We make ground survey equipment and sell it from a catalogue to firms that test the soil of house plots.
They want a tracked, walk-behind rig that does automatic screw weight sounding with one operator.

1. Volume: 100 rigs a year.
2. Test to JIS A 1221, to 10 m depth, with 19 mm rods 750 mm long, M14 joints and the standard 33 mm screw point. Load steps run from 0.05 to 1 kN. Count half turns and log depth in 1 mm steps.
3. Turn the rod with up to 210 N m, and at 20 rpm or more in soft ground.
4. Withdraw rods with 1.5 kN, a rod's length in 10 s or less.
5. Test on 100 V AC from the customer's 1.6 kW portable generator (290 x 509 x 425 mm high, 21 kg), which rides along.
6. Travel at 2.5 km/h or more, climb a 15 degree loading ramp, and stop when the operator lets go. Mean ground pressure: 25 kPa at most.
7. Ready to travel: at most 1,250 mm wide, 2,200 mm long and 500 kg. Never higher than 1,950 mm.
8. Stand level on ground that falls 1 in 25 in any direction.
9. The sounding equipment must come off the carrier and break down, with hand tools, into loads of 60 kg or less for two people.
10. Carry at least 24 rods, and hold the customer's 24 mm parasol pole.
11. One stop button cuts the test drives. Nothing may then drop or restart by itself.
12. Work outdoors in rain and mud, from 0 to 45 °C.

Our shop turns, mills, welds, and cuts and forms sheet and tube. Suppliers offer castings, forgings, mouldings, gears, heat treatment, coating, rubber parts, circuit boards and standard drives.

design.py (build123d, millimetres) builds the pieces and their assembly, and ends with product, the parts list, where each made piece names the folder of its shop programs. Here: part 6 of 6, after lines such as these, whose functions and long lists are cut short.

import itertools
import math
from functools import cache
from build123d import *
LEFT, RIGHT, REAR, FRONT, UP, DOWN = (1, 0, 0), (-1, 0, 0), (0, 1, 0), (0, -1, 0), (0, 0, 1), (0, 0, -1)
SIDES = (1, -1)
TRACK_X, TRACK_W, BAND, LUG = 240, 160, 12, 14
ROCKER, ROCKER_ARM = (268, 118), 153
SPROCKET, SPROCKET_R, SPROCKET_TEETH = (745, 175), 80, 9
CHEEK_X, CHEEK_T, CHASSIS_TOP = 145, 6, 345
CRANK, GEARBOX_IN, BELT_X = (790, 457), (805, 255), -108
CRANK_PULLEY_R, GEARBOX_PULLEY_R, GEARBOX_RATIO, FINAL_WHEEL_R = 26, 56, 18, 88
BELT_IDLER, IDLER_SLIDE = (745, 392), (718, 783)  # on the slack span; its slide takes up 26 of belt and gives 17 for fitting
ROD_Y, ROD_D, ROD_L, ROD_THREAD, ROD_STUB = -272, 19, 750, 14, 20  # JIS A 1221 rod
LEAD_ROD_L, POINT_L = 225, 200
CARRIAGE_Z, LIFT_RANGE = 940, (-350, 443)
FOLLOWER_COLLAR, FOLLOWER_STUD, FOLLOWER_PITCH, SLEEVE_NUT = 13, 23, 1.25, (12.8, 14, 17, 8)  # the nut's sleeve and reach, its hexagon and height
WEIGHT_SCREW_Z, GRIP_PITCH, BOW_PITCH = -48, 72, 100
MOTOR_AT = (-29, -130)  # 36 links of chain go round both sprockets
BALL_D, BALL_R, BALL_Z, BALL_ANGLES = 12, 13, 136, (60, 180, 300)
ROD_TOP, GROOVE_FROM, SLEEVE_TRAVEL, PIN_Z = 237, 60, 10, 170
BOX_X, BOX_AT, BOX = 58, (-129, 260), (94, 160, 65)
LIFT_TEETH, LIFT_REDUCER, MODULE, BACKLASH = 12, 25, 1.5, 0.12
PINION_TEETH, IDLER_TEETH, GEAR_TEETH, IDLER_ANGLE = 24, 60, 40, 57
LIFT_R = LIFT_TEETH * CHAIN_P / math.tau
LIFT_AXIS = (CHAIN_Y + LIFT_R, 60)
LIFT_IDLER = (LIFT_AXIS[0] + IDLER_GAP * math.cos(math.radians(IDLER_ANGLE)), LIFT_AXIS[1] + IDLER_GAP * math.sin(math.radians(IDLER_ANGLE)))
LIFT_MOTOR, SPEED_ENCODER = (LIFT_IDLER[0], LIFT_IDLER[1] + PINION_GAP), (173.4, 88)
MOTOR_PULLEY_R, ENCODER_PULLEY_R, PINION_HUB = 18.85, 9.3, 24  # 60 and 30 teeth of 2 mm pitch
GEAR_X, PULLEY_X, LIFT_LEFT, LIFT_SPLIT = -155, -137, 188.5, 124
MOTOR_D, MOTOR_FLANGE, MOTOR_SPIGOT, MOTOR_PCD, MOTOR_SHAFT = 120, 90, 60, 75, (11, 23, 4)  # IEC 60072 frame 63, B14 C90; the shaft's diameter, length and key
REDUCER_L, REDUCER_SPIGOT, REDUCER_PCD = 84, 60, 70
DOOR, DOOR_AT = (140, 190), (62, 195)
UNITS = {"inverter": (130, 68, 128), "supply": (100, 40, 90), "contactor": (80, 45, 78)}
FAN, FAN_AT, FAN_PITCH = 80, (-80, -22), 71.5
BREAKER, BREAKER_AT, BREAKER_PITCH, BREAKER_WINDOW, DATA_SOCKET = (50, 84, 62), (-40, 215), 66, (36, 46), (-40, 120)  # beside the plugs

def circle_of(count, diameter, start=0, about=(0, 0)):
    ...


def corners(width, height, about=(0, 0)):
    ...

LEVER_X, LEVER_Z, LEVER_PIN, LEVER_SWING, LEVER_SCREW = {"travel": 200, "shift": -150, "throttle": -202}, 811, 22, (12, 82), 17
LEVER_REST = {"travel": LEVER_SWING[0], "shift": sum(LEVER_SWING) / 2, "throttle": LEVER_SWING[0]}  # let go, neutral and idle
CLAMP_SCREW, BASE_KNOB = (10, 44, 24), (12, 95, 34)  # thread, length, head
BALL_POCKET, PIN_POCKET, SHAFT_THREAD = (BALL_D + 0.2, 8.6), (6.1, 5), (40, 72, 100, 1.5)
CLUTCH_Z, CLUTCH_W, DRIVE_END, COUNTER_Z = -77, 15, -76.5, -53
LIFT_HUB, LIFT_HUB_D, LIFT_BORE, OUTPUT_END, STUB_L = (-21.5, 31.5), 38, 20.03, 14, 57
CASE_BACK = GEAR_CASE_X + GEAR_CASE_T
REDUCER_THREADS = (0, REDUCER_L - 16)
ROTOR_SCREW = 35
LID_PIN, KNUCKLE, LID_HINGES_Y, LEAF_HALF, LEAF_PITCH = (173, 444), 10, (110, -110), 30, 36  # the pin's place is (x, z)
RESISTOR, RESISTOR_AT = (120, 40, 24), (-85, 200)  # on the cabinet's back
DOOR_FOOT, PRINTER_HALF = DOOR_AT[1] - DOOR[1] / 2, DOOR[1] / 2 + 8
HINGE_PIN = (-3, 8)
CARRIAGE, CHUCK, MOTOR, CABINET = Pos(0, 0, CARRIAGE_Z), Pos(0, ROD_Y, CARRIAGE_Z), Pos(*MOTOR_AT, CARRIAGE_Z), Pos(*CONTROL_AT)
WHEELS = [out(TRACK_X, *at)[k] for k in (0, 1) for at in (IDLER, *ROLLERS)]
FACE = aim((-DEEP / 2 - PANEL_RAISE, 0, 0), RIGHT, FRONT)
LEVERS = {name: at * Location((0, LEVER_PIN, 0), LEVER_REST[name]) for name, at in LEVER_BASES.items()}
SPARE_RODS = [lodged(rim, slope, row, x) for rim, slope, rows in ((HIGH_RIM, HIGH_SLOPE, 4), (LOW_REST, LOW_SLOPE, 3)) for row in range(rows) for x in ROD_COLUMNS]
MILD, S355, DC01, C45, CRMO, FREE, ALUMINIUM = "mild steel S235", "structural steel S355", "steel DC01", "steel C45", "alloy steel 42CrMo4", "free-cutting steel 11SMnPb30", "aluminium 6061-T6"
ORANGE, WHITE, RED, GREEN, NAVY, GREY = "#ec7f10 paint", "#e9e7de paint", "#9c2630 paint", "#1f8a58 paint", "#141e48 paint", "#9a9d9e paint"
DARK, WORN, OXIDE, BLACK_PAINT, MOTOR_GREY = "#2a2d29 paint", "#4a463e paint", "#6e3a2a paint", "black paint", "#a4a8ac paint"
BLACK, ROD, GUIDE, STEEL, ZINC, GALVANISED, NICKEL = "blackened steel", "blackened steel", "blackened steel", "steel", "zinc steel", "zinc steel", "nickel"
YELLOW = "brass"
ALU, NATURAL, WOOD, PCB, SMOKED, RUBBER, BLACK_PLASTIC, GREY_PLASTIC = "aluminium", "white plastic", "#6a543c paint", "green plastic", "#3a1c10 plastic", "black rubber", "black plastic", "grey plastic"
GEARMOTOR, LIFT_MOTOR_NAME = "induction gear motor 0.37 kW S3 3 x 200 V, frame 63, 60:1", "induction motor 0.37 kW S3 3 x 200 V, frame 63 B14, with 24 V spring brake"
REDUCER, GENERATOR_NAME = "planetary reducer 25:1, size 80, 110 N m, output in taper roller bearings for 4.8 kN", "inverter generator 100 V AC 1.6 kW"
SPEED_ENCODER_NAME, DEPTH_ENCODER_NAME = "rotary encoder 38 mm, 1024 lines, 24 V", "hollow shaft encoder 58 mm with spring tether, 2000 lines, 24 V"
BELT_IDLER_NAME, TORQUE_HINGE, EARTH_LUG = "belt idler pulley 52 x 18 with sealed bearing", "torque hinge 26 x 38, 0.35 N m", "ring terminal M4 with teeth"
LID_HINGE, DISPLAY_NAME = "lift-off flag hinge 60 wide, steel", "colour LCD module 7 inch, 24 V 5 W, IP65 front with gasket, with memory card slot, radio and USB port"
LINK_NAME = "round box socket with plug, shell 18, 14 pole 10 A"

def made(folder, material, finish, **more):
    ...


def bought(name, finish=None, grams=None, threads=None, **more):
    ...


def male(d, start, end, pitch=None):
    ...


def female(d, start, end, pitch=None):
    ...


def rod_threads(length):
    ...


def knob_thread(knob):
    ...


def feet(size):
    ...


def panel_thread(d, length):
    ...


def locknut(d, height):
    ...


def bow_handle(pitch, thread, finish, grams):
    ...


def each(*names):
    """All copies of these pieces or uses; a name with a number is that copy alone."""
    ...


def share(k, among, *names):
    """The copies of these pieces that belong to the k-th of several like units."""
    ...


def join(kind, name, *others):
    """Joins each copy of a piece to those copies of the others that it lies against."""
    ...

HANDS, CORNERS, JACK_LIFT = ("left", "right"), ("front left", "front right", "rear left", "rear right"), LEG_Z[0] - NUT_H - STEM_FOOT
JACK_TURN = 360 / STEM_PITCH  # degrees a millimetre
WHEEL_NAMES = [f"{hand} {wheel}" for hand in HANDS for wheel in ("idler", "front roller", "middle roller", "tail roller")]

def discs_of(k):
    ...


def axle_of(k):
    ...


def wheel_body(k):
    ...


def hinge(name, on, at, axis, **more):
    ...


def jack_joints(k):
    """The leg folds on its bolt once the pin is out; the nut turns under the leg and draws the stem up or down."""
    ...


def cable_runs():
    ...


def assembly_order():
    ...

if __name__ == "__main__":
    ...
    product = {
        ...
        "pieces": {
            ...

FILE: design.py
            "Power supply": bought("power supply 100 V AC to 24 V DC 100 W", ZINC, 450, feet(UNITS["supply"])),
            "Breaker": bought("panel-mounting earth leakage circuit breaker with fuse, 2 pole 20 A 30 mA", BLACK_PLASTIC, 220, [female(4, (0, s * BREAKER_PITCH / 2, 0), (0, s * BREAKER_PITCH / 2, -10)) for s in SIDES]),
            "Breaker boot": bought("clear sealing boot for a 2 pole breaker, with frame, IP66", "clear", 20, material="silicone"),
            "Contactor": bought("contactor 25 A with auxiliary contact, coil 24 V DC", GREY_PLASTIC, 400, feet(UNITS["contactor"])),
            "Fan": bought("fan 80 x 25, 24 V 2 W", BLACK_PLASTIC, 80, [female(4, (x, y, 0), (x, y, 25)) for x, y in corners(FAN_PITCH, FAN_PITCH)]),
            "Earth stud": bought("STUD M4x10"),
            "Earth lug": bought(EARTH_LUG, ZINC, 0.25),
            "Earth nut": bought("ISO4032 M4"),
            "Unit screw": bought("ISO7045 M4x8"),
            "Board standoff": bought("STANDOFF M3x8"),

            "Control board": made("control_board", "FR4", PCB),
            "Board screw": bought("ISO7045 M3x6"),
            "Mains inlet": bought("round mains socket with plug, 3 pole 20 A", ZINC, 90, panel_thread(24, 10)),
            "Inlet nut": locknut(24, 5),
            "Cable socket": bought("round socket with plug, 37 pole 13 A", ZINC, 190, panel_thread(32, 12)),
            "Socket nut": locknut(32, 5),
            "Data socket": bought("USB panel socket 22 mm with screw cap and lead, IP67", BLACK_PLASTIC, 30, panel_thread(22, 16)),
            "Side cover": made("side_cover", DC01, ORANGE),
            "Side gasket": bought("self-adhesive foam sealing tape 25 x 1.5", RUBBER, 4, material="foam"),
            "Side cover screw": bought("TAPPING 4.2x9.5"),
            "Cabinet top": made("cabinet_top", DC01, ORANGE),
            "Top end": made("top_end", DC01, ORANGE),
            "Top seal": bought("self-adhesive foam sealing tape 15 x 2", RUBBER, 6, material="foam"),
            "Green button": bought("push button 22 mm, 24 V", "#8fbf9f plastic", 35, panel_thread(22, 14)),
            "Pink button": bought("push button 22 mm, 24 V", "#d9a0a0 plastic", 35, panel_thread(22, 14)),
            "Yellow button": bought("push button 22 mm, 24 V", "#d8cc90 plastic", 35, panel_thread(22, 14)),
            "Stop button": bought("emergency stop switch 22 mm, 2 NC", "#d0202a plastic", 55, panel_thread(22, 14)),
            "Button nut": locknut(22, 5),
            "Keypad": bought("self-adhesive keypad 4 x 4", "#30343a plastic", 25),
            "Aerial": bought("self-adhesive GPS and radio aerial 54 x 54 x 16, IP67", NATURAL, 45),
            "Level": bought("self-adhesive round spirit level 46", ALU, 20),
            "Display": bought(DISPLAY_NAME, BLACK_PLASTIC, 480),
            "Display screw": bought("TAPPING 4.2x13"),
            "Cabinet handle": bow_handle(BOW_PITCH, 6, BLACK_PLASTIC, 70),
            "Cabinet handle screw": bought("ISO7045 M6x12"),
            "Lid latch": bought("draw latch, stainless", "stainless steel", 30),
            "Top screw": bought("TAPPING 4.2x9.5"),
            "Cabinet lid": made("cabinet_lid", DC01, ORANGE),
            "Lid hinge": bought(LID_HINGE, ORANGE, 150, material="steel"),
            "Lid leaf": bought(LID_HINGE, ORANGE, 70, material="steel"),
            "Lid leaf screw": bought("ISO7045 M4x10"),
            "Lid leaf nut": bought("ISO4032 M4"),
            "Lid keeper": bought("keeper of a draw latch, stainless", "stainless steel", 6),
            "Lid keeper screw": bought("TAPPING 4.2x9.5"),
            "Lid bumper": bought("self-adhesive rubber bumper 20 x 14", RUBBER, 5, material="rubber"),
            "Louvre vent": bought("louvre vent 140 x 70, steel", ORANGE, 85, material="steel"),
            "Vent screw": bought("TAPPING 4.2x9.5"),
            "Braking resistor": bought("aluminium-clad braking resistor 200 ohm 80 W with thermal cut-out", ALU, 220, feet(RESISTOR)),
            "Start switch": bought("momentary toggle switch 12 mm with rubber boot, 24 V 3 A", BLACK_PLASTIC, 18, [male(12, (0, 0, 0), (0, 0, -10), 0.75)]),
            "Start switch nut": bought("locknut M12 x 0.75", ZINC, 1, [female(12, (0, 0, 0), (0, 0, 2.5), 0.75)]),
            "Display gasket": bought("flat gasket of the display, 140 x 190 x 1", RUBBER, 10, material="rubber EPDM"),
            "Cabinet front": made("cabinet_front", DC01, ORANGE),
            "Front gasket": bought("self-adhesive foam sealing tape 20 x 9", RUBBER, 25, material="foam"),
            "Printer": bought("thermal printer 58 mm, 24 V 15 W", BLACK_PLASTIC, 420, [female(4, (0, s * PRINTER_HALF, 0), (0, s * PRINTER_HALF, 8)) for s in SIDES]),
            "Door hinge": bought(TORQUE_HINGE, BLACK_PLASTIC, 7),
            "Hinge screw": bought("TAPPING 4.2x13"),
            "Front screw": bought("TAPPING 4.2x16"),
            "Printer door": made("printer_door", "acrylic", SMOKED),
            "Door leaf": bought(TORQUE_HINGE, BLACK_PLASTIC, 5),
            "Door screw": bought("ISO7045 M4x16"),
            "Door nut": bought("ISO4035 M4"),
            "Door pull": bought("finger pull 24 wide, steel", BLACK, 9),
            "Pull screw": bought("ISO7045 M4x10"),
            "Side beam": made("side_beam", MILD, ORANGE),
            "Front beam": made("front_beam", MILD, ORANGE),
            "Rear beam": made("rear_beam", MILD, ORANGE),
            "Tower": made("tower", MILD, ORANGE),
            "Tower cap": made("tower_cap", MILD, ORANGE),
            "Roller block": made("roller_block", MILD, ORANGE),
            "Pad shim": bought("pack of DIN 988 shim rings 16 x 22, 0.1 to 1 thick, 2 in all", STEEL, 3, material="steel"),
            "Guide pad": made("guide_pad", "acetal (POM)", NATURAL),
            "Guide roller": bought("sealed eccentric cam follower CFE10-1, 26 x 12, M10 x 1.25", STEEL, 62, [male(10, (0, 0, 10), (0, 0, FOLLOWER_STUD), FOLLOWER_PITCH)], material="steel"),
            "Roller nut": made("roller_nut", C45, ZINC, threads=[female(10, (0, 0, -SLEEVE_NUT[1]), (0, 0, SLEEVE_NUT[3]), FOLLOWER_PITCH)]),
            "Side weight": made("side_weight", MILD, ORANGE),
            "Front weight": made("front_weight", MILD, ORANGE),
            "Weight grip": bow_handle(GRIP_PITCH, 5, "chrome", 55),
            "Side grip screw": bought("ISO4762 M5x40"),
            "Front grip screw": bought("ISO4762 M5x35"),
            "Weight screw": bought("ISO4762 M10x35"),
            "Clamp block": made("clamp_block", MILD, ZINC),
            "Clamp screw": made("clamp_screw", FREE, YELLOW, threads=knob_thread(CLAMP_SCREW)),
            "Work lamp": bought("LED work lamp 24 V 6 W with bracket", BLACK_PLASTIC, 220),
            "Lamp screw": bought("ISO4762 M6x12"),
            "Chuck plate": made("chuck_plate", MILD, ORANGE),
            "Chuck plate screw": bought("ISO4017 M8x20"),
            "Chuck handle": bow_handle(BOW_PITCH, 6, BLACK_PLASTIC, 70),
            "Chuck handle screw": bought("ISO10642 M6x20"),
            "Guard foot": made("guard_foot", MILD, NAVY),
            "Guard hoop": made("guard_hoop", MILD, NAVY),
            "Side guard": made("side_guard", MILD, NAVY),
            "Guard bar": made("guard_bar", MILD, NAVY),
            "Guard screw": bought("ISO4762 M6x10"),
            "Drive chain": bought("roller chain 10A-1, 36 links", BLACK, 600, material="steel"),
            "Chain case": made("chain_case", DC01, ORANGE),
            "Chain case screw": bought("ISO4762 M5x8"),
            "Turn counter": bought("inductive proximity sensor M8, range 2 mm, 24 V", ZINC, 20, [male(8, (0, 0, 0), (0, 0, -34), 1)]),
            "Plate grommet": bought("rubber sleeve grommet 8 mm", RUBBER, 1, material="rubber"),
            "Counter nut": bought("weld nut M8 x 1", STEEL, 3, [female(8, (0, 0, 0), (0, 0, 4), 1)], material="steel"),
            "Amplifier box": made("amplifier_box", DC01, GREY),
            "Amplifier side": made("amplifier_side", DC01, GREY),
            "Box screw": bought("ISO4762 M5x10"),
            "Amplifier standoff": bought("STANDOFF M3x8"),
            "Amplifier board": made("amplifier_board", "FR4", PCB),
            "Box grommet": bought("rubber grommet 12 mm", RUBBER, 1, material="rubber"),
            "Conduit gland": bought("conduit gland M20", ZINC, 45, panel_thread(20, 9)),
            "Gland nut": locknut(20, 4),
            "Amplifier lid": made("amplifier_lid", DC01, GREY),
            "Amplifier gasket": bought("foam sealing tape 1 mm", RUBBER, 2, material="rubber EPDM"),
            "Amplifier lid screw": bought("TAPPING 4.2x9.5"),
            "Lift base": made("lift_base", MILD, ORANGE),
            "Lift hook": made("lift_hook", MILD, ORANGE),
            "Base grommet": bought("rubber sleeve grommet 12 mm", RUBBER, 1, material="rubber"),
            "Hook screw": bought("ISO4762 M8x30"),
            "Gear case": made("gear_case", ALUMINIUM, ORANGE),
            "Gear case screw": bought("ISO10642 M6x20"),
            "Lift motor": bought(LIFT_MOTOR_NAME, MOTOR_GREY, 7000, [female(5, (x, y, 0), (x, y, 12)) for x, y in circle_of(4, MOTOR_PCD, 45)]),
            "Lift motor screw": bought("ISO4762 M5x20"),
            "Reducer": bought(REDUCER, STEEL, 2900, [female(6, (x, y, z), (x, y, z + 16)) for x, y in circle_of(4, REDUCER_PCD, 45) for z in REDUCER_THREADS]),
            "Reducer screw": bought("ISO4762 M6x20"),
            "Speed encoder": bought(SPEED_ENCODER_NAME, BLACK_PLASTIC, 90, [female(3, (x, y, 0), (x, y, 8)) for x, y in circle_of(2, 28, 90)]),
            "Speed encoder screw": bought("ISO4762 M3x16"),
            "Encoder belt": bought("timing belt 302-2GT-6, polyurethane", RUBBER, 3, material="rubber"),  # it bears the gears' grease
            "Idler pin": made("idler_pin", C45, BLACK),
            "Idler bearing inner": bought("BEARING 6000"),
            "Idler spacer": made("idler_spacer", FREE, BLACK),
            "Lid bearing outer": bought("BEARING 6801"),
            "Gear lid": made("gear_lid", ALUMINIUM, ORANGE),
            "Gear lid screw": bought("ISO4762 M5x16"),
            "Case sheet": made("case_sheet", DC01, ORANGE),
            "Lift handle": bow_handle(BOW_PITCH, 6, BLACK_PLASTIC, 65),
            "Lid handle screw": bought("ISO7045 M6x20"),
            "Cover handle screw": bought("ISO7045 M6x12"),
            "Bearing bracket": made("bearing_bracket", ALUMINIUM, ALU),
            "Bearing bracket screw": bought("ISO4762 M6x20"),
            "Sensor plate": made("sensor_plate", ALUMINIUM, ALU),
            "Sensor plate screw": bought("ISO10642 M5x16"),
            "Depth encoder": bought(DEPTH_ENCODER_NAME, BLACK_PLASTIC, 160),
            "Depth encoder screw": bought("ISO4762 M3x8"),
            "Limit switch": bought("inductive proximity sensor, flat, range 5 mm, 24 V", "#d8b020 plastic", 15),
            "Limit switch screw": bought("ISO4762 M3x16"),
            "Lift cover": made("lift_cover", DC01, ORANGE),
            "Cover front": made("cover_front", DC01, ORANGE),
            "Cover wall": made("cover_wall", DC01, ORANGE),
            "Cover seal": bought("self-adhesive foam sealing tape 8 x 2", RUBBER, 1, material="foam"),
            "Lift cover screw": bought("ISO7045 M4x8"),
            "Terminal strip": bought("finger-safe terminal strip, 24 ways in two tiers, 250 V 10 A", BLACK_PLASTIC, 70, feet((90,))),
            "Main plug": bought("heavy-duty rectangular socket with plug hood, 40 pole 10 A", MOTOR_GREY, 420),
            "Main plug screw": bought("ISO7045 M4x12"),
            "Main plug nut": bought("ISO4032 M4"),
            "Link plug": bought(LINK_NAME, ZINC, 75),
            "Link socket": bought(LINK_NAME, BLACK_PAINT, 35),
            "Link screw": bought("ISO7045 M3x8"),
            "Cord screw": bought("TAPPING 4.2x9.5"),
            "Plug cap": bought("dust cap on a cord, for the plug", "#e0b818 plastic", 5),
            "Socket cap": bought("dust cap on a cord, for the socket", BLACK_PLASTIC, 5),
            "Link nut": bought("ISO4032 M3"),
            "Cover grommet": bought("rubber grommet 12 mm", RUBBER, 1, material="rubber"),
            "Fan hood": made("fan_hood", DC01, ORANGE),
            "Hood washer": bought("self-adhesive foam washer 4.5 x 12 x 2", RUBBER, 0.1, material="foam"),
            "Hood screw": bought("TAPPING 4.2x9.5"),
            "Lift rotor": bought(LIFT_MOTOR_NAME, STEEL, 100, [female(4, (0, 0, -MOTOR_SHAFT[1]), (0, 0, 10 - MOTOR_SHAFT[1]))]),
            "Pinion washer": bought("wide washer 4.3 x 16 x 1.5", ZINC, 2),
            "Pinion screw": bought("ISO4762 M4x30"),
            "Motor pulley": bought("timing pulley 2GT, 60 teeth, for a 6 mm belt, bore 24", ALU, 20, material="aluminium"),
            "Pinion": made("pinion", CRMO, BLACK),
            "Encoder shaft": bought(SPEED_ENCODER_NAME, STEEL, 12),
            "Encoder pulley": bought("timing pulley 2GT, 30 teeth, for a 6 mm belt, bore 6", ALU, 7, [female(3, (-3, 0, 4.5), (-ENCODER_PULLEY_R, 0, 4.5))], material="aluminium"),
            "Pulley screw": bought("ISO4026 M3x6"),
            "Idler gear": made("idler_gear", CRMO, BLACK),
            "Idler bearing outer": bought("BEARING 6000"),
            "Clutch gear": made("clutch_gear", CRMO, BLACK),
            "Lift clutch": bought("one-way clutch bearing CSK12, 9 N m", STEEL, 40, material="steel"),
            "Transmission shaft": made("transmission_shaft", CRMO, BLACK),
            "Input key": bought("DIN 6885 key 4 x 4 x 16", STEEL, 2, material="steel"),
            "Lid bearing inner": bought("BEARING 6801"),
            "Reducer input": bought(REDUCER, STEEL, 80),
            "Reducer output": bought(REDUCER, STEEL, 190, [female(6, (0, 0, OUTPUT_END - CASE_BACK), (0, 0, OUTPUT_END - CASE_BACK - 16))]),
            "Lift sprocket": made("lift_sprocket", C45, BLACK),
            "Encoder stub": made("encoder_stub", FREE, BLACK),
            "Stub screw": bought("ISO4762 M6x70"),
            "Lift hub screw": bought("ISO4026 M6x8"),
            "Depth encoder rotor": bought(DEPTH_ENCODER_NAME, STEEL, 90, [female(4, (10, 0, ROTOR_SCREW), (16, 0, ROTOR_SCREW))]),
            "Depth rotor screw": bought("ISO4026 M4x6"),
            "Torque tube": made("torque_tube", CRMO, NICKEL),
            "Shear gauge": bought("foil strain gauge for torque, two grids at 45 degrees, with solder tags", "#b8742a plastic", 0.1),
            "Gauge seal": bought("silicone potting compound", GREY_PLASTIC, 95, material="silicone"),
            "Torque tube screw": bought("ISO4017 M8x20"),
            "Motor plate": made("motor_plate", ALUMINIUM, ALU),
            "Motor plate screw": bought("ISO10642 M8x30"),
            "Gearmotor": bought(GEARMOTOR, MOTOR_GREY, 8500, [female(5, (BOX_X - MOTOR_AT[0], -4 + s * 20, 228), (BOX_X - MOTOR_AT[0] - 12, -4 + s * 20, 228)) for s in SIDES]),
            "Gearmotor screw": bought("ISO4762 M8x30"),
            "Gearmotor shaft": bought(GEARMOTOR, STEEL, 500, [female(10, (0, 0, DRIVE_END), (0, 0, DRIVE_END + 22))]),
            "Chuck clutch": bought("one-way clutch bearing CSK25P, 85 N m", STEEL, 130, material="steel"),
            "Drive bush": bought("wrapped plain bearing bush 32 x 36 x 20", STEEL, 32, material="steel"),
            "Drive washer": bought("ISO 7093 washer M10", ZINC, 12),
            "Drive screw": bought("ISO4017 M10x20"),
            "Drive sprocket": made("drive_sprocket", C45, BLACK),
            "Chuck housing": made("chuck_housing", C45, BLACK),
            "Housing screw": bought("ISO4017 M8x20"),
            "Lower seal": bought("shaft seal 45 x 60 x 7 NBR", RUBBER, 14, material="rubber NBR"),
            "Roller bearing outer": bought("cylindrical roller bearing NU1008", STEEL, 150, material="steel"),
            "Thrust bearing outer": bought("angular contact ball bearing 7008", STEEL, 130, material="steel"),
            "Pressure plate": made("pressure_plate", CRMO, BLACK),
            "Load cell": made("load_cell", CRMO, NICKEL),
            "Cell gauge": bought("encapsulated foil strain gauge 350 ohm, grid 2 mm, with solder tags", "#b8742a plastic", 0.02),
            "Wave washer": bought("wave spring washer 58 x 63, 3.8 high free, 150 N at 2", STEEL, 3, material="steel"),
            "Stop ring": made("stop_ring", C45, BLACK),
            "Housing cap": made("housing_cap", ALUMINIUM, ALU),
            "Cap screw": bought("ISO10642 M6x45"),
            "Upper seal": bought("shaft seal 50 x 62 x 7 NBR", RUBBER, 12, material="rubber NBR"),
            "Chuck shaft": made("chuck_shaft", CRMO, BLACK, threads=[male(SHAFT_THREAD[0], (0, 0, SHAFT_THREAD[1]), (0, 0, SHAFT_THREAD[2]), SHAFT_THREAD[3])]),
            "Roller bearing inner": bought("cylindrical roller bearing NU1008", STEEL, 70, material="steel"),
            "Thrust bearing inner": bought("angular contact ball bearing 7008", STEEL, 60, material="steel"),
            "Bearing spacer": made("bearing_spacer", C45, BLACK),
            "Bearing shim": bought("shim ring 40 x 48.5 x 2", STEEL, 9, material="steel"),
            "Bearing nut": made("bearing_nut", C45, BLACK, threads=[female(40, (0, 0, 75), (0, 0, 100), 1.5)]),
            "Sleeve spring": made("sleeve_spring", "spring steel", BLACK),
            "Sprocket key": bought("DIN 6885 key 14 x 9 x 40", STEEL, 37, material="steel"),
            "Sleeve key": bought("DIN 6885 key 5 x 5 x 22", STEEL, 4, material="steel"),
            "Chuck sprocket": made("chuck_sprocket", C45, BLACK),
            "Hub screw": bought("ISO4026 M8x8"),
            "Chuck ball": bought("BALL 12"),
            "Retainer": made("retainer", CRMO, BLACK),
            "Retainer pin": bought("ISO2338 6x16"),
            "Retainer ring": bought("ORING 58x3"),
            "Rod": made("rod", CRMO, ROD, threads=rod_threads(ROD_L)),
            "Lead rod": made("lead_rod", CRMO, ROD, threads=rod_threads(LEAD_ROD_L)),
            "Screw point": bought("screw point JIS A 1221", BLACK, 620, [male(ROD_THREAD, (0, 0, 0), (0, 0, ROD_STUB))], material="steel"),
            "Rod cap": made("rod_cap", C45, BLACK, threads=[female(ROD_THREAD, (0, 0, 0), (0, 0, 24))]),
            "Release sleeve": made("release_sleeve", "case-hardening steel 16MnCr5", BLACK),
        },
        "bodies": {
            "frame": [],
            "printer door": each("Printer door", "Door leaf", "Door screw", "Door nut", "Door pull", "Pull screw"),
            "carriage": each("Side beam", "Front beam", "Rear beam", "Tower", "Tower cap", "Roller block", "Pad shim", "Guide pad", "Guide roller", "Roller nut", "Side weight",
                "Front weight", "Weight grip", "Side grip screw", "Front grip screw", "Weight screw", "Clamp block", "Clamp screw", "Work lamp", "Lamp screw",
                "Chuck plate", "Chuck plate screw", "Chuck handle", "Chuck handle screw", "Guard foot", "Guard hoop", "Side guard", "Guard bar", "Guard screw",
                "Drive chain", "Chain case", "Chain case screw", "Turn counter", "Plate grommet", "Cell grommet", "Counter nut", "Amplifier box", "Amplifier side", "Box screw", "Amplifier standoff",
                "Amplifier board", "Amplifier screw", "Box grommet", "Conduit gland", "Gland nut", "Amplifier gasket", "Amplifier lid", "Amplifier lid screw", "Lift base",
                "Lift hook", "Base grommet", "Hook screw", "Gear case", "Gear case screw", "Lift motor", "Lift motor screw", "Reducer", "Reducer screw",
                "Speed encoder", "Speed encoder screw", "Encoder belt", "Idler pin", "Idler bearing inner", "Idler spacer", "Lid bearing outer", "Gear lid",
                "Gear lid screw", "Lift handle", "Lid handle screw", "Cover handle screw", "Case sheet", "Case sheet screw", "Bearing bracket", "Spigot screw", "Bearing bracket screw", "Sensor plate", "Sensor plate screw",
                "Depth encoder", "Depth encoder screw", "Limit switch", "Limit switch screw", "Lift cover", "Cover front", "Cover wall", "Cover seal", "Lift cover screw", "Terminal strip", "Strip screw",
                "Main plug", "Main plug screw", "Main plug nut", "Hood washer", "Link plug", "Link socket", "Link screw", "Link nut", "Cord screw", "Plug cap", "Socket cap", "Cover grommet", "Carriage stud", "Carriage lug", "Carriage earth nut", "Fan hood",
                "Hood screw", "Torque tube", "Torque tube screw", "Motor plate", "Motor plate screw", "Gearmotor", "Gearmotor screw", "Chuck housing",
                "Housing screw", "Lower seal", "Roller bearing outer", "Thrust bearing outer", "Pressure plate", "Load cell", "Cell gauge", "Wave washer", "Stop ring", "Shear gauge", "Gauge seal", "Housing cap", "Cap screw",
                "Upper seal"),
            "lift rotor": each("Lift rotor", "Pinion washer", "Pinion screw", "Motor pulley", "Pinion"),
            "encoder shaft": each("Encoder shaft", "Encoder pulley", "Pulley screw"),
            "lift idler": each("Idler gear", "Idler bearing outer"),
            "lift shaft": each("Clutch gear", "Lift clutch", "Transmission shaft", "Input key", "Lid bearing inner", "Reducer input"),
            "lift sprocket": each("Reducer output", "Lift sprocket", "Encoder stub", "Stub screw", "Lift hub screw", "Depth encoder rotor", "Depth rotor screw"),
            "chuck drive": each("Gearmotor shaft", "Chuck clutch", "Drive bush", "Drive washer", "Drive screw", "Drive sprocket"),
            "chuck": each("Chuck shaft", "Roller bearing inner", "Thrust bearing inner", "Bearing spacer", "Bearing shim", "Bearing nut", "Sleeve spring", "Sprocket key", "Sleeve key",
                "Chuck sprocket", "Hub screw", "Chuck ball", "Retainer", "Retainer pin", "Retainer ring", "Rod", "Lead rod", "Screw point",
                "Rod cap"),
            "sleeve": each("Release sleeve"),
            **{name: wheel_body(k) for k, name in enumerate(WHEEL_NAMES)},
            **{f"{hand} sprocket": share(k, 2, "Transaxle shaft", "Track sprocket", "Sprocket hub", "Sprocket washer", "Sprocket screw") for k, hand in enumerate(HANDS)},
            **{f"{hand} rocker": share(k, 2, "Rocker plate", "Rocker boss", "Grease nipple") + [copy for w in (1, 2) for copy in axle_of(4 * k + w) + share(3 * k + w - 1, 6, "Roller screw")] for k, hand in enumerate(HANDS)},
            "engine shaft": each("Engine shaft"),
            **{f"{name} lever": each(f"{name.title()} lever") for name in LEVER_X},
            "controller lid": each("Cabinet lid", "Lid leaf", "Lid leaf screw", "Lid leaf nut", "Lid keeper", "Lid keeper screw"),
            "belt idler": each("Belt idler"),
            "transaxle input": each("Transaxle input"),
            **{f"{corner} leg": share(k, 4, "Leg tube", "Leg bush", "Leg lug", "Pivot sleeve", "Leg bolt", "Leg nut", "Keeper screw", "Keeper nut") for k, corner in enumerate(CORNERS)},
            **{f"{corner} {part}": share(k, 4, piece) for k, corner in enumerate(CORNERS) for part, piece in (("pin", "Lock pin"), ("stem", "Jack stem"), ("nut", "Jack nut"))},
        },
        "joins": [
            # MIG fillet welds
            *join("weld", "Chassis cheek", "Chassis rail", "Cross shaft", "Engine plate"), *join("weld", "Tension bar", "Chassis rail"), *join("weld", "Tail plate", "Cross shaft-2"),
            *join("weld", "Idler bracket", "Engine plate"), *join("weld", "Beam guide", "Idler beam"), *join("weld", "Rocker plate", "Rocker boss"), *join("weld", "Track sprocket", "Sprocket hub"),
            *join("weld", "Cross bar", "Left handlebar", "Right handlebar"), *join("weld", "Handlebar plug", "Left handlebar", "Right handlebar"), *join("weld", "Rest leg", "Rest foot", "Rest rung", "Rest bar"), *join("weld", "Rest stay", "Cross bar"),
            *join("weld", "Outer rail", "Nose tube", "Rear tube", "Tail tube", "Lifting eye", "Tie loop", "Lock lug", "Tube cap"), *join("weld", "Inner rail", "Nose tube", "Notch tube", "Rear tube", "Deck tab"),
            *join("weld", "Well rail", "Rear tube", "Tail tube"), *join("weld", "Tube cap", "Nose tube", "Tail tube"),
            *join("weld", "Deck plate", "Outer rail", "Inner rail", "Pivot lug", "Ring post", "Tool rail", "Engine guard", "Base stop", "Base nut", "Bracket nut", "Tray arm", "Holder side"),
            *join("weld", "Stow ring", "Ring post"), *join("weld", "Engine guard", "Guard rung", "Engine hood"), *join("weld", "Tray arm", "Controller tray", "Generator tray"),
            *join("weld", "Rack post", "Generator tray", "Rack shelf"), *join("weld", "Parasol socket", "Rack shelf"), *join("weld", "Holder side", "Holder pocket", "Holder back", "Holder front"), *join("weld", "Holder loop", "Holder pocket"),
            *join("weld", "Leg tube", "Leg bush", "Leg lug", "Keeper nut"), *join("weld", "Base tube", "Base beam", "Base bar", "Base boss"), *join("weld", "Rod fork", "Base bar"),
            *join("weld", "Column", "Column foot", "Column cap", "Guide seat", "Chain bar", "Chain anchor", "Stop plate", "Limit dog"), *join("weld", "Guide bar", "Guide seat"),
            *join("weld", "Side beam", "Front beam", "Rear beam", "Tower"), *join("weld", "Tower", "Tower cap", "Roller block"), *join("weld", "Lift hook", "Lift base"),
            *join("weld", "Guard foot", "Guard hoop", "Side guard"), *join("weld", "Guard hoop", "Side guard", "Guard bar"),
            *join("weld", "Counter nut", "Chain case"),
            # Thin sheet, welded tight against rain and dressed
            *join("weld", "Cabinet floor", "Front shell", "Rear shell"), *join("weld", "Front shell", "Rear shell"), *join("weld", "Top end", "Cabinet top"),
            *join("weld", "Amplifier side", "Amplifier box"), *join("weld", "Cover front", "Lift cover", "Cover wall"),
            # Press fits. The one-way clutches grip in the driving direction only: the rod may run ahead of its motor, and the carriage may rest on the rod
            *join("press", "Wheel hub", "Idler wheel", "Roller wheel", "Wheel bearing outer"), *join("press", "Wheel bearing inner", "Idler axle", "Roller axle"),
            *join("press", "Guide pad", "Roller block"), *join("press", "Board standoff", "Cabinet floor"), *join("press", "Amplifier standoff", "Amplifier box"),
            *join("press", "Earth stud", "Cabinet floor", "Cabinet front", "Side cover"), ["Earth stud-2", "Cabinet top-1", "press"], *join("press", "Carriage stud", "Lift cover", "Amplifier box"),
            *join("press", "Idler gear", "Idler bearing outer"),
            *join("press", "Idler pin", "Gear case", "Idler bearing inner"), *join("press", "Lift clutch", "Clutch gear", "Transmission shaft"),
            *join("press", "Transmission shaft", "Lid bearing inner"), *join("press", "Lid bearing outer", "Gear lid"),
            *join("press", "Chuck clutch", "Drive sprocket", "Gearmotor shaft"), *join("press", "Drive bush", "Drive sprocket"), *join("press", "Lower seal", "Chuck housing"), *join("press", "Upper seal", "Housing cap"),
            *join("press", "Control grommet", "Engine plate"), *join("press", "Base grommet", "Lift base"), *join("press", "Plate grommet", "Chuck plate"), *join("press", "Cell grommet", "Chuck housing"), *join("press", "Hand grip", "Left handlebar", "Right handlebar"), *join("clamp", "Clutch lever", "Left handlebar", "Right handlebar"),
            *join("clamp", "Holder side", "Long trim", "Short trim"), ["Rim trim-1", "Holder pocket-1", "clamp"], ["Rim trim-2", "Holder front-1", "clamp"],
            *join("glue", "Cabinet foot", "Cabinet floor"), *join("glue", "Cabinet top", "Keypad", "Aerial", "Level"), *join("glue", "Lid bumper", "Front shell", "Rear shell"), *join("glue", "Motor pulley", "Pinion"),
            *join("glue", "Top seal", "Front shell", "Rear shell"), *join("glue", "Side gasket", "Side cover"), *join("glue", "Front gasket", "Cabinet front"),
            *join("glue", "Cover seal", "Gear case"), *join("glue", "Hood washer", "Lift cover"), *join("glue", "Cell gauge", "Load cell"), *join("glue", "Torque tube", "Shear gauge", "Gauge seal"),
            # What lies in its place; straps also hold controller and generator down
            *join("rests", "Cabinet foot", "Controller tray"), *join("rests", "Generator", "Generator tray"), *join("rests", "Deck plate", "Packing block", "Packing post"), *join("rests", "Drop pin", "Base bracket"),
            *[[f"Spare rod-{k + 1}", f"Spare rod-{k - 3}", "rests"] for k in range(len(SPARE_RODS)) if k not in (*range(4), *range(16, 20))],
            *[[f"Spare rod-{k + 1}", "Holder pocket-1", "rests"] for k in range(16)], *[[f"Spare rod-{k + 1}", "Rim trim-1", "rests"] for k in range(4)],
            *[[f"Spare rod-{k + 1}", under, "rests"] for k in range(16, 20) for under in ("Rim trim-2", "Deck plate-1")],
            *[["Probe bar-1", under, "rests"] for under in ("Holder pocket-1", *each("Spare rod")[12:16])],
        ],
        "joints": [
            {"name": "lift", "type": "slide", "on": "frame", "moves": "carriage", "at": [0, 0, CARRIAGE_Z], "axis": UP, "range": LIFT_RANGE},
            hinge("chuck", "carriage", (0, ROD_Y, CARRIAGE_Z), DOWN),
            hinge("chuck drive", "carriage", (*MOTOR_AT, CARRIAGE_Z), DOWN),
            {"name": "sleeve", "type": "slide", "on": "chuck", "moves": "sleeve", "at": [0, ROD_Y, CARRIAGE_Z + BALL_Z], "axis": DOWN, "range": [0, SLEEVE_TRAVEL]},
            *[hinge(name, "carriage", (x, y, CARRIAGE_Z + z), LEFT) for name, x, (y, z) in (("lift sprocket", 0, LIFT_AXIS), ("lift shaft", GEAR_X, LIFT_AXIS), ("lift idler", GEAR_X + 8, LIFT_IDLER), ("lift rotor", CASE_BACK, LIFT_MOTOR), ("encoder shaft", CASE_BACK, SPEED_ENCODER))],
            *[hinge(f"{hand} sprocket", "frame", (s * CHEEK_X, *SPROCKET), LEFT) for s, hand in zip(SIDES, HANDS)],
            *[hinge(f"{hand} rocker", "frame", (s * TRACK_X, *ROCKER), LEFT, range=[-2, 2], holds_by="load") for s, hand in zip(SIDES, HANDS)],
            *[hinge(name, f"{HANDS[k // 4]} rocker" if k % 4 in (1, 2) else "frame", tuple(WHEELS[k].position), LEFT) for k, name in enumerate(WHEEL_NAMES)],
            hinge("transaxle input", "frame", (-60, *GEARBOX_IN), LEFT),
            hinge("engine shaft", "frame", (-50, *CRANK), LEFT),
            hinge("belt idler", "frame", (BELT_X, *BELT_IDLER), LEFT),
            *[hinge(f"{name} lever", "frame", tuple(at.position), LEFT, range=[end - LEVER_REST[name] for end in LEVER_SWING], holds_by="hand" if name == "travel" else each(f"{name.title()} housing", f"{name.title()} lever")) for name, at in LEVERS.items()],
            # The column stands in the lid's swing, so the lid slides off its pins; turned over, it goes back on them, covers the top and is latched.
            {"name": "controller lid", "type": "slide", "on": "frame", "moves": "controller lid", "at": tuple((CABINET * Pos(LID_PIN[0], 0, LID_PIN[1])).position), "axis": REAR, "range": [0, 18], "comes_out": True},
            hinge("printer door", "frame", tuple((CABINET * FACE * Pos(DOOR_AT[0], DOOR_FOOT + HINGE_PIN[0], HINGE_PIN[1])).position), FRONT, range=[0, 90], holds_by=["Door hinge-1", "Door leaf-1"]),
            *[joint for k in range(4) for joint in jack_joints(k)],
        ],
        "stops": [
            {"joint": "lift", "at": LIFT_RANGE[0], "between": ["Tower-1", "Stop plate-1"]},
            {"joint": "lift", "at": LIFT_RANGE[1], "between": ["Tower cap-1", "Column handle-1"]},
            {"joint": "sleeve", "at": 0, "between": ["Release sleeve-1", "Retainer-1"]},
            {"joint": "sleeve", "at": SLEEVE_TRAVEL, "between": ["Release sleeve-1", "Bearing nut-1"]},
            {"joint": "printer door", "at": 0, "between": ["Printer door-1", "Cabinet front-1"]},
            {"joint": "printer door", "at": 90, "between": ["Door leaf-1", "Door hinge-1"]},
            {"joint": "controller lid", "at": 0, "between": ["Lid leaf-1", "Lid hinge-1"]},
            *[{"joint": f"{name} lever", "at": end - LEVER_REST[name], "between": each(f"{name.title()} lever", f"{name.title()} housing")} for name in LEVER_X for end in LEVER_SWING],
            *[{"joint": f"{corner} nut", "at": JACK_LIFT * JACK_TURN, "between": share(k, 4, "Jack nut", "Jack stem")} for k, corner in enumerate(CORNERS)],
        ],
        "couples": [
            {"follows": "lift sprocket", "drive": "lift", "ratio": math.degrees(1 / LIFT_R), "between": ["Lift sprocket-1", "Lift chain-1"]},
            {"follows": "lift shaft", "drive": "lift sprocket", "ratio": LIFT_REDUCER, "between": ["Reducer input-1", "Reducer output-1"], "unit": True},
            {"follows": "lift idler", "drive": "lift shaft", "ratio": -GEAR_TEETH / IDLER_TEETH, "between": ["Idler gear-1", "Clutch gear-1"]},
            {"follows": "lift rotor", "drive": "lift idler", "ratio": -IDLER_TEETH / PINION_TEETH, "between": ["Pinion-1", "Idler gear-1"]},
            {"follows": "encoder shaft", "drive": "lift rotor", "between": ["Encoder pulley-1", "Motor pulley-1"], "belt": "Encoder belt-1"},
            {"follows": "chuck drive", "drive": "chuck", "between": ["Drive sprocket-1", "Chuck sprocket-1"], "belt": "Drive chain-1"},
            {"follows": "transaxle input", "drive": "left sprocket", "ratio": GEARBOX_RATIO, "between": ["Transaxle input-1", "Transaxle shaft-1"], "unit": True},
            {"follows": "right sprocket", "drive": "transaxle input", "ratio": 1 / GEARBOX_RATIO, "between": ["Transaxle shaft-2", "Transaxle input-1"], "unit": True},
            *[{"follows": f"{corner} stem", "drive": f"{corner} nut", "ratio": 1 / JACK_TURN, "between": share(k, 4, "Jack stem", "Jack nut")} for k, corner in enumerate(CORNERS)],
            {"follows": "engine shaft", "drive": "transaxle input", "between": ["Engine shaft-1", "Transaxle input-1"], "belt": "Engine belt-1"},
            {"follows": "belt idler", "drive": "transaxle input", "between": ["Belt idler-1", "Transaxle input-1"], "belt": "Engine belt-1"},
            *[{"follows": name, "drive": f"{HANDS[k // 4]} sprocket", "between": [discs_of(k)[0], f"Track sprocket-{k // 4 + 1}"], "belt": f"Track-{k // 4 + 1}"} for k, name in enumerate(WHEEL_NAMES)],
        ],
        "springs": [{"copy": "Sleeve spring-1", "from": ["chuck", [0, ROD_Y, CARRIAGE_Z + 100]], "to": ["sleeve", [0, ROD_Y, CARRIAGE_Z + 126]]}],
        "drives": [
            # Through 41.7:1 the motor's 2.5 N m lift the carriage and pull 1.5 kN on the rod, at up to 110 mm/s; the carriage alone rises at 160 mm/s, 2100 rpm.
            # Held at a lower torque, the motor sets the load steps from 0.05 to 1 kN.
            {"joint": "lift", "by": ["Lift motor-1", "Lift rotor-1"], "rated": 2950, "peak": 4400, "speed": 160, "brake": True},
            # Through 101.5:1 the motor's 2.5 N m give the rod 210 N m up to 14 rpm; above that the inverter holds the power, and leaves 115 N m at 25 rpm.
            # The peak only starts the gearing: at 210 N m on the torque tube, which takes the rods' standard
            # M14 joints to 0.7 to 0.9 of their yield, the controller stops the chuck.
            {"joint": "chuck", "by": ["Gearmotor-1", "Gearmotor shaft-1"], "rated": 210, "peak": 315, "speed": 150},
            # The engine's 6.9 N m drive both tracks at 3 km/h, either way, while the travel lever is held up. Let go, it opens the main clutch and a spring
            # applies the brake. Each steering lever frees its track and brakes it.
            {"joint": "left sprocket", "by": ["Engine-1", "Engine shaft-1"], "rated": 215, "peak": 240, "speed": 560, "brake": True},
        ],
        "tools": [{"on": "Chuck shaft-1", "at": [0, ROD_Y, CARRIAGE_Z + BALL_Z], "payload_kg": 153}],
        # Earth: from the inlet to the stud in the cabinet's floor, and from there to a stud in each panel, and by a core of each cable to lift cover, amplifier box and both motors.
        # 100 V AC, 16 A: generator, cord, inlet, breaker; from there the 24 V supply and, through the contactor, both inverters.
        # 3 x 200 V, 2.2 A, in screened cores: inverter 1, main cable, terminal strip, link conduit, gearmotor. The same: inverter 2, main cable, strip, lift motor.
        # 24 V DC, 4 A: supply, fan and control board; its outputs switch the contactor, the lift brake and the lamp, and feed display, printer and sensors. The lift only trims the load while the chuck turns, so the two never draw their full power together.
        # Encoders and limit switches: strip, main cable, board inputs. Turn counter: amplifier board, conduit, strip, main cable.
        # Load cell and torque tube: filters and amplifiers on the amplifier board; from there each in a twisted pair with its own return, under one screen, past the strip
        # to a filtered difference amplifier on the control board. The screen has its own pin in every plug, and is grounded at the control board only.
        # Data: the display keeps the log, and gives it out at the capped USB socket on the cabinet's side.
        # Lowering returns 170 W to inverter 2, whose chopper puts it into the braking resistor. This inverter has a speed and a torque reference, and reads the speed encoder.
        # The stop button lies in the 24 V feed of the contactor's coil and the brake: it cuts both drives, and the brake closes. The contactor holds itself,
        # so nothing restarts until the start switch is pushed. The brake's feed also passes both inverters' ready relays and the lift inverter's
        # release relay, which closes only once the motor has torque: a trip closes the brake, whatever the processor does.
        # The crawler has its own stop: the switch on the handlebar's panel earths the engine's ignition.
        "cables": cable_runs(),
        "order": assembly_order(),
        "show": [
            {"move": {"chuck": 540, "lift": -250}, "seconds": 2},
            {"move": {"chuck": 720, "lift": 420}, "seconds": 1.8},
            {"move": {f"{corner} nut": 120 * JACK_TURN for corner in CORNERS}, "seconds": 1.2},
            {"move": {"left sprocket": 360}, "seconds": 1.5, "steady": True},
        ],
        "digs": ["Lead rod-1", "Screw point-1"],
        "beside": ["Ground plate-1"],
        "spec": {"grams": 430000, "volts": 100, "watts": 1600, "loads": [{"joint": "chuck", "newton_metres": 210}, {"on": "Chuck shaft-1", "newtons": 1500, "way": DOWN}]},
    }
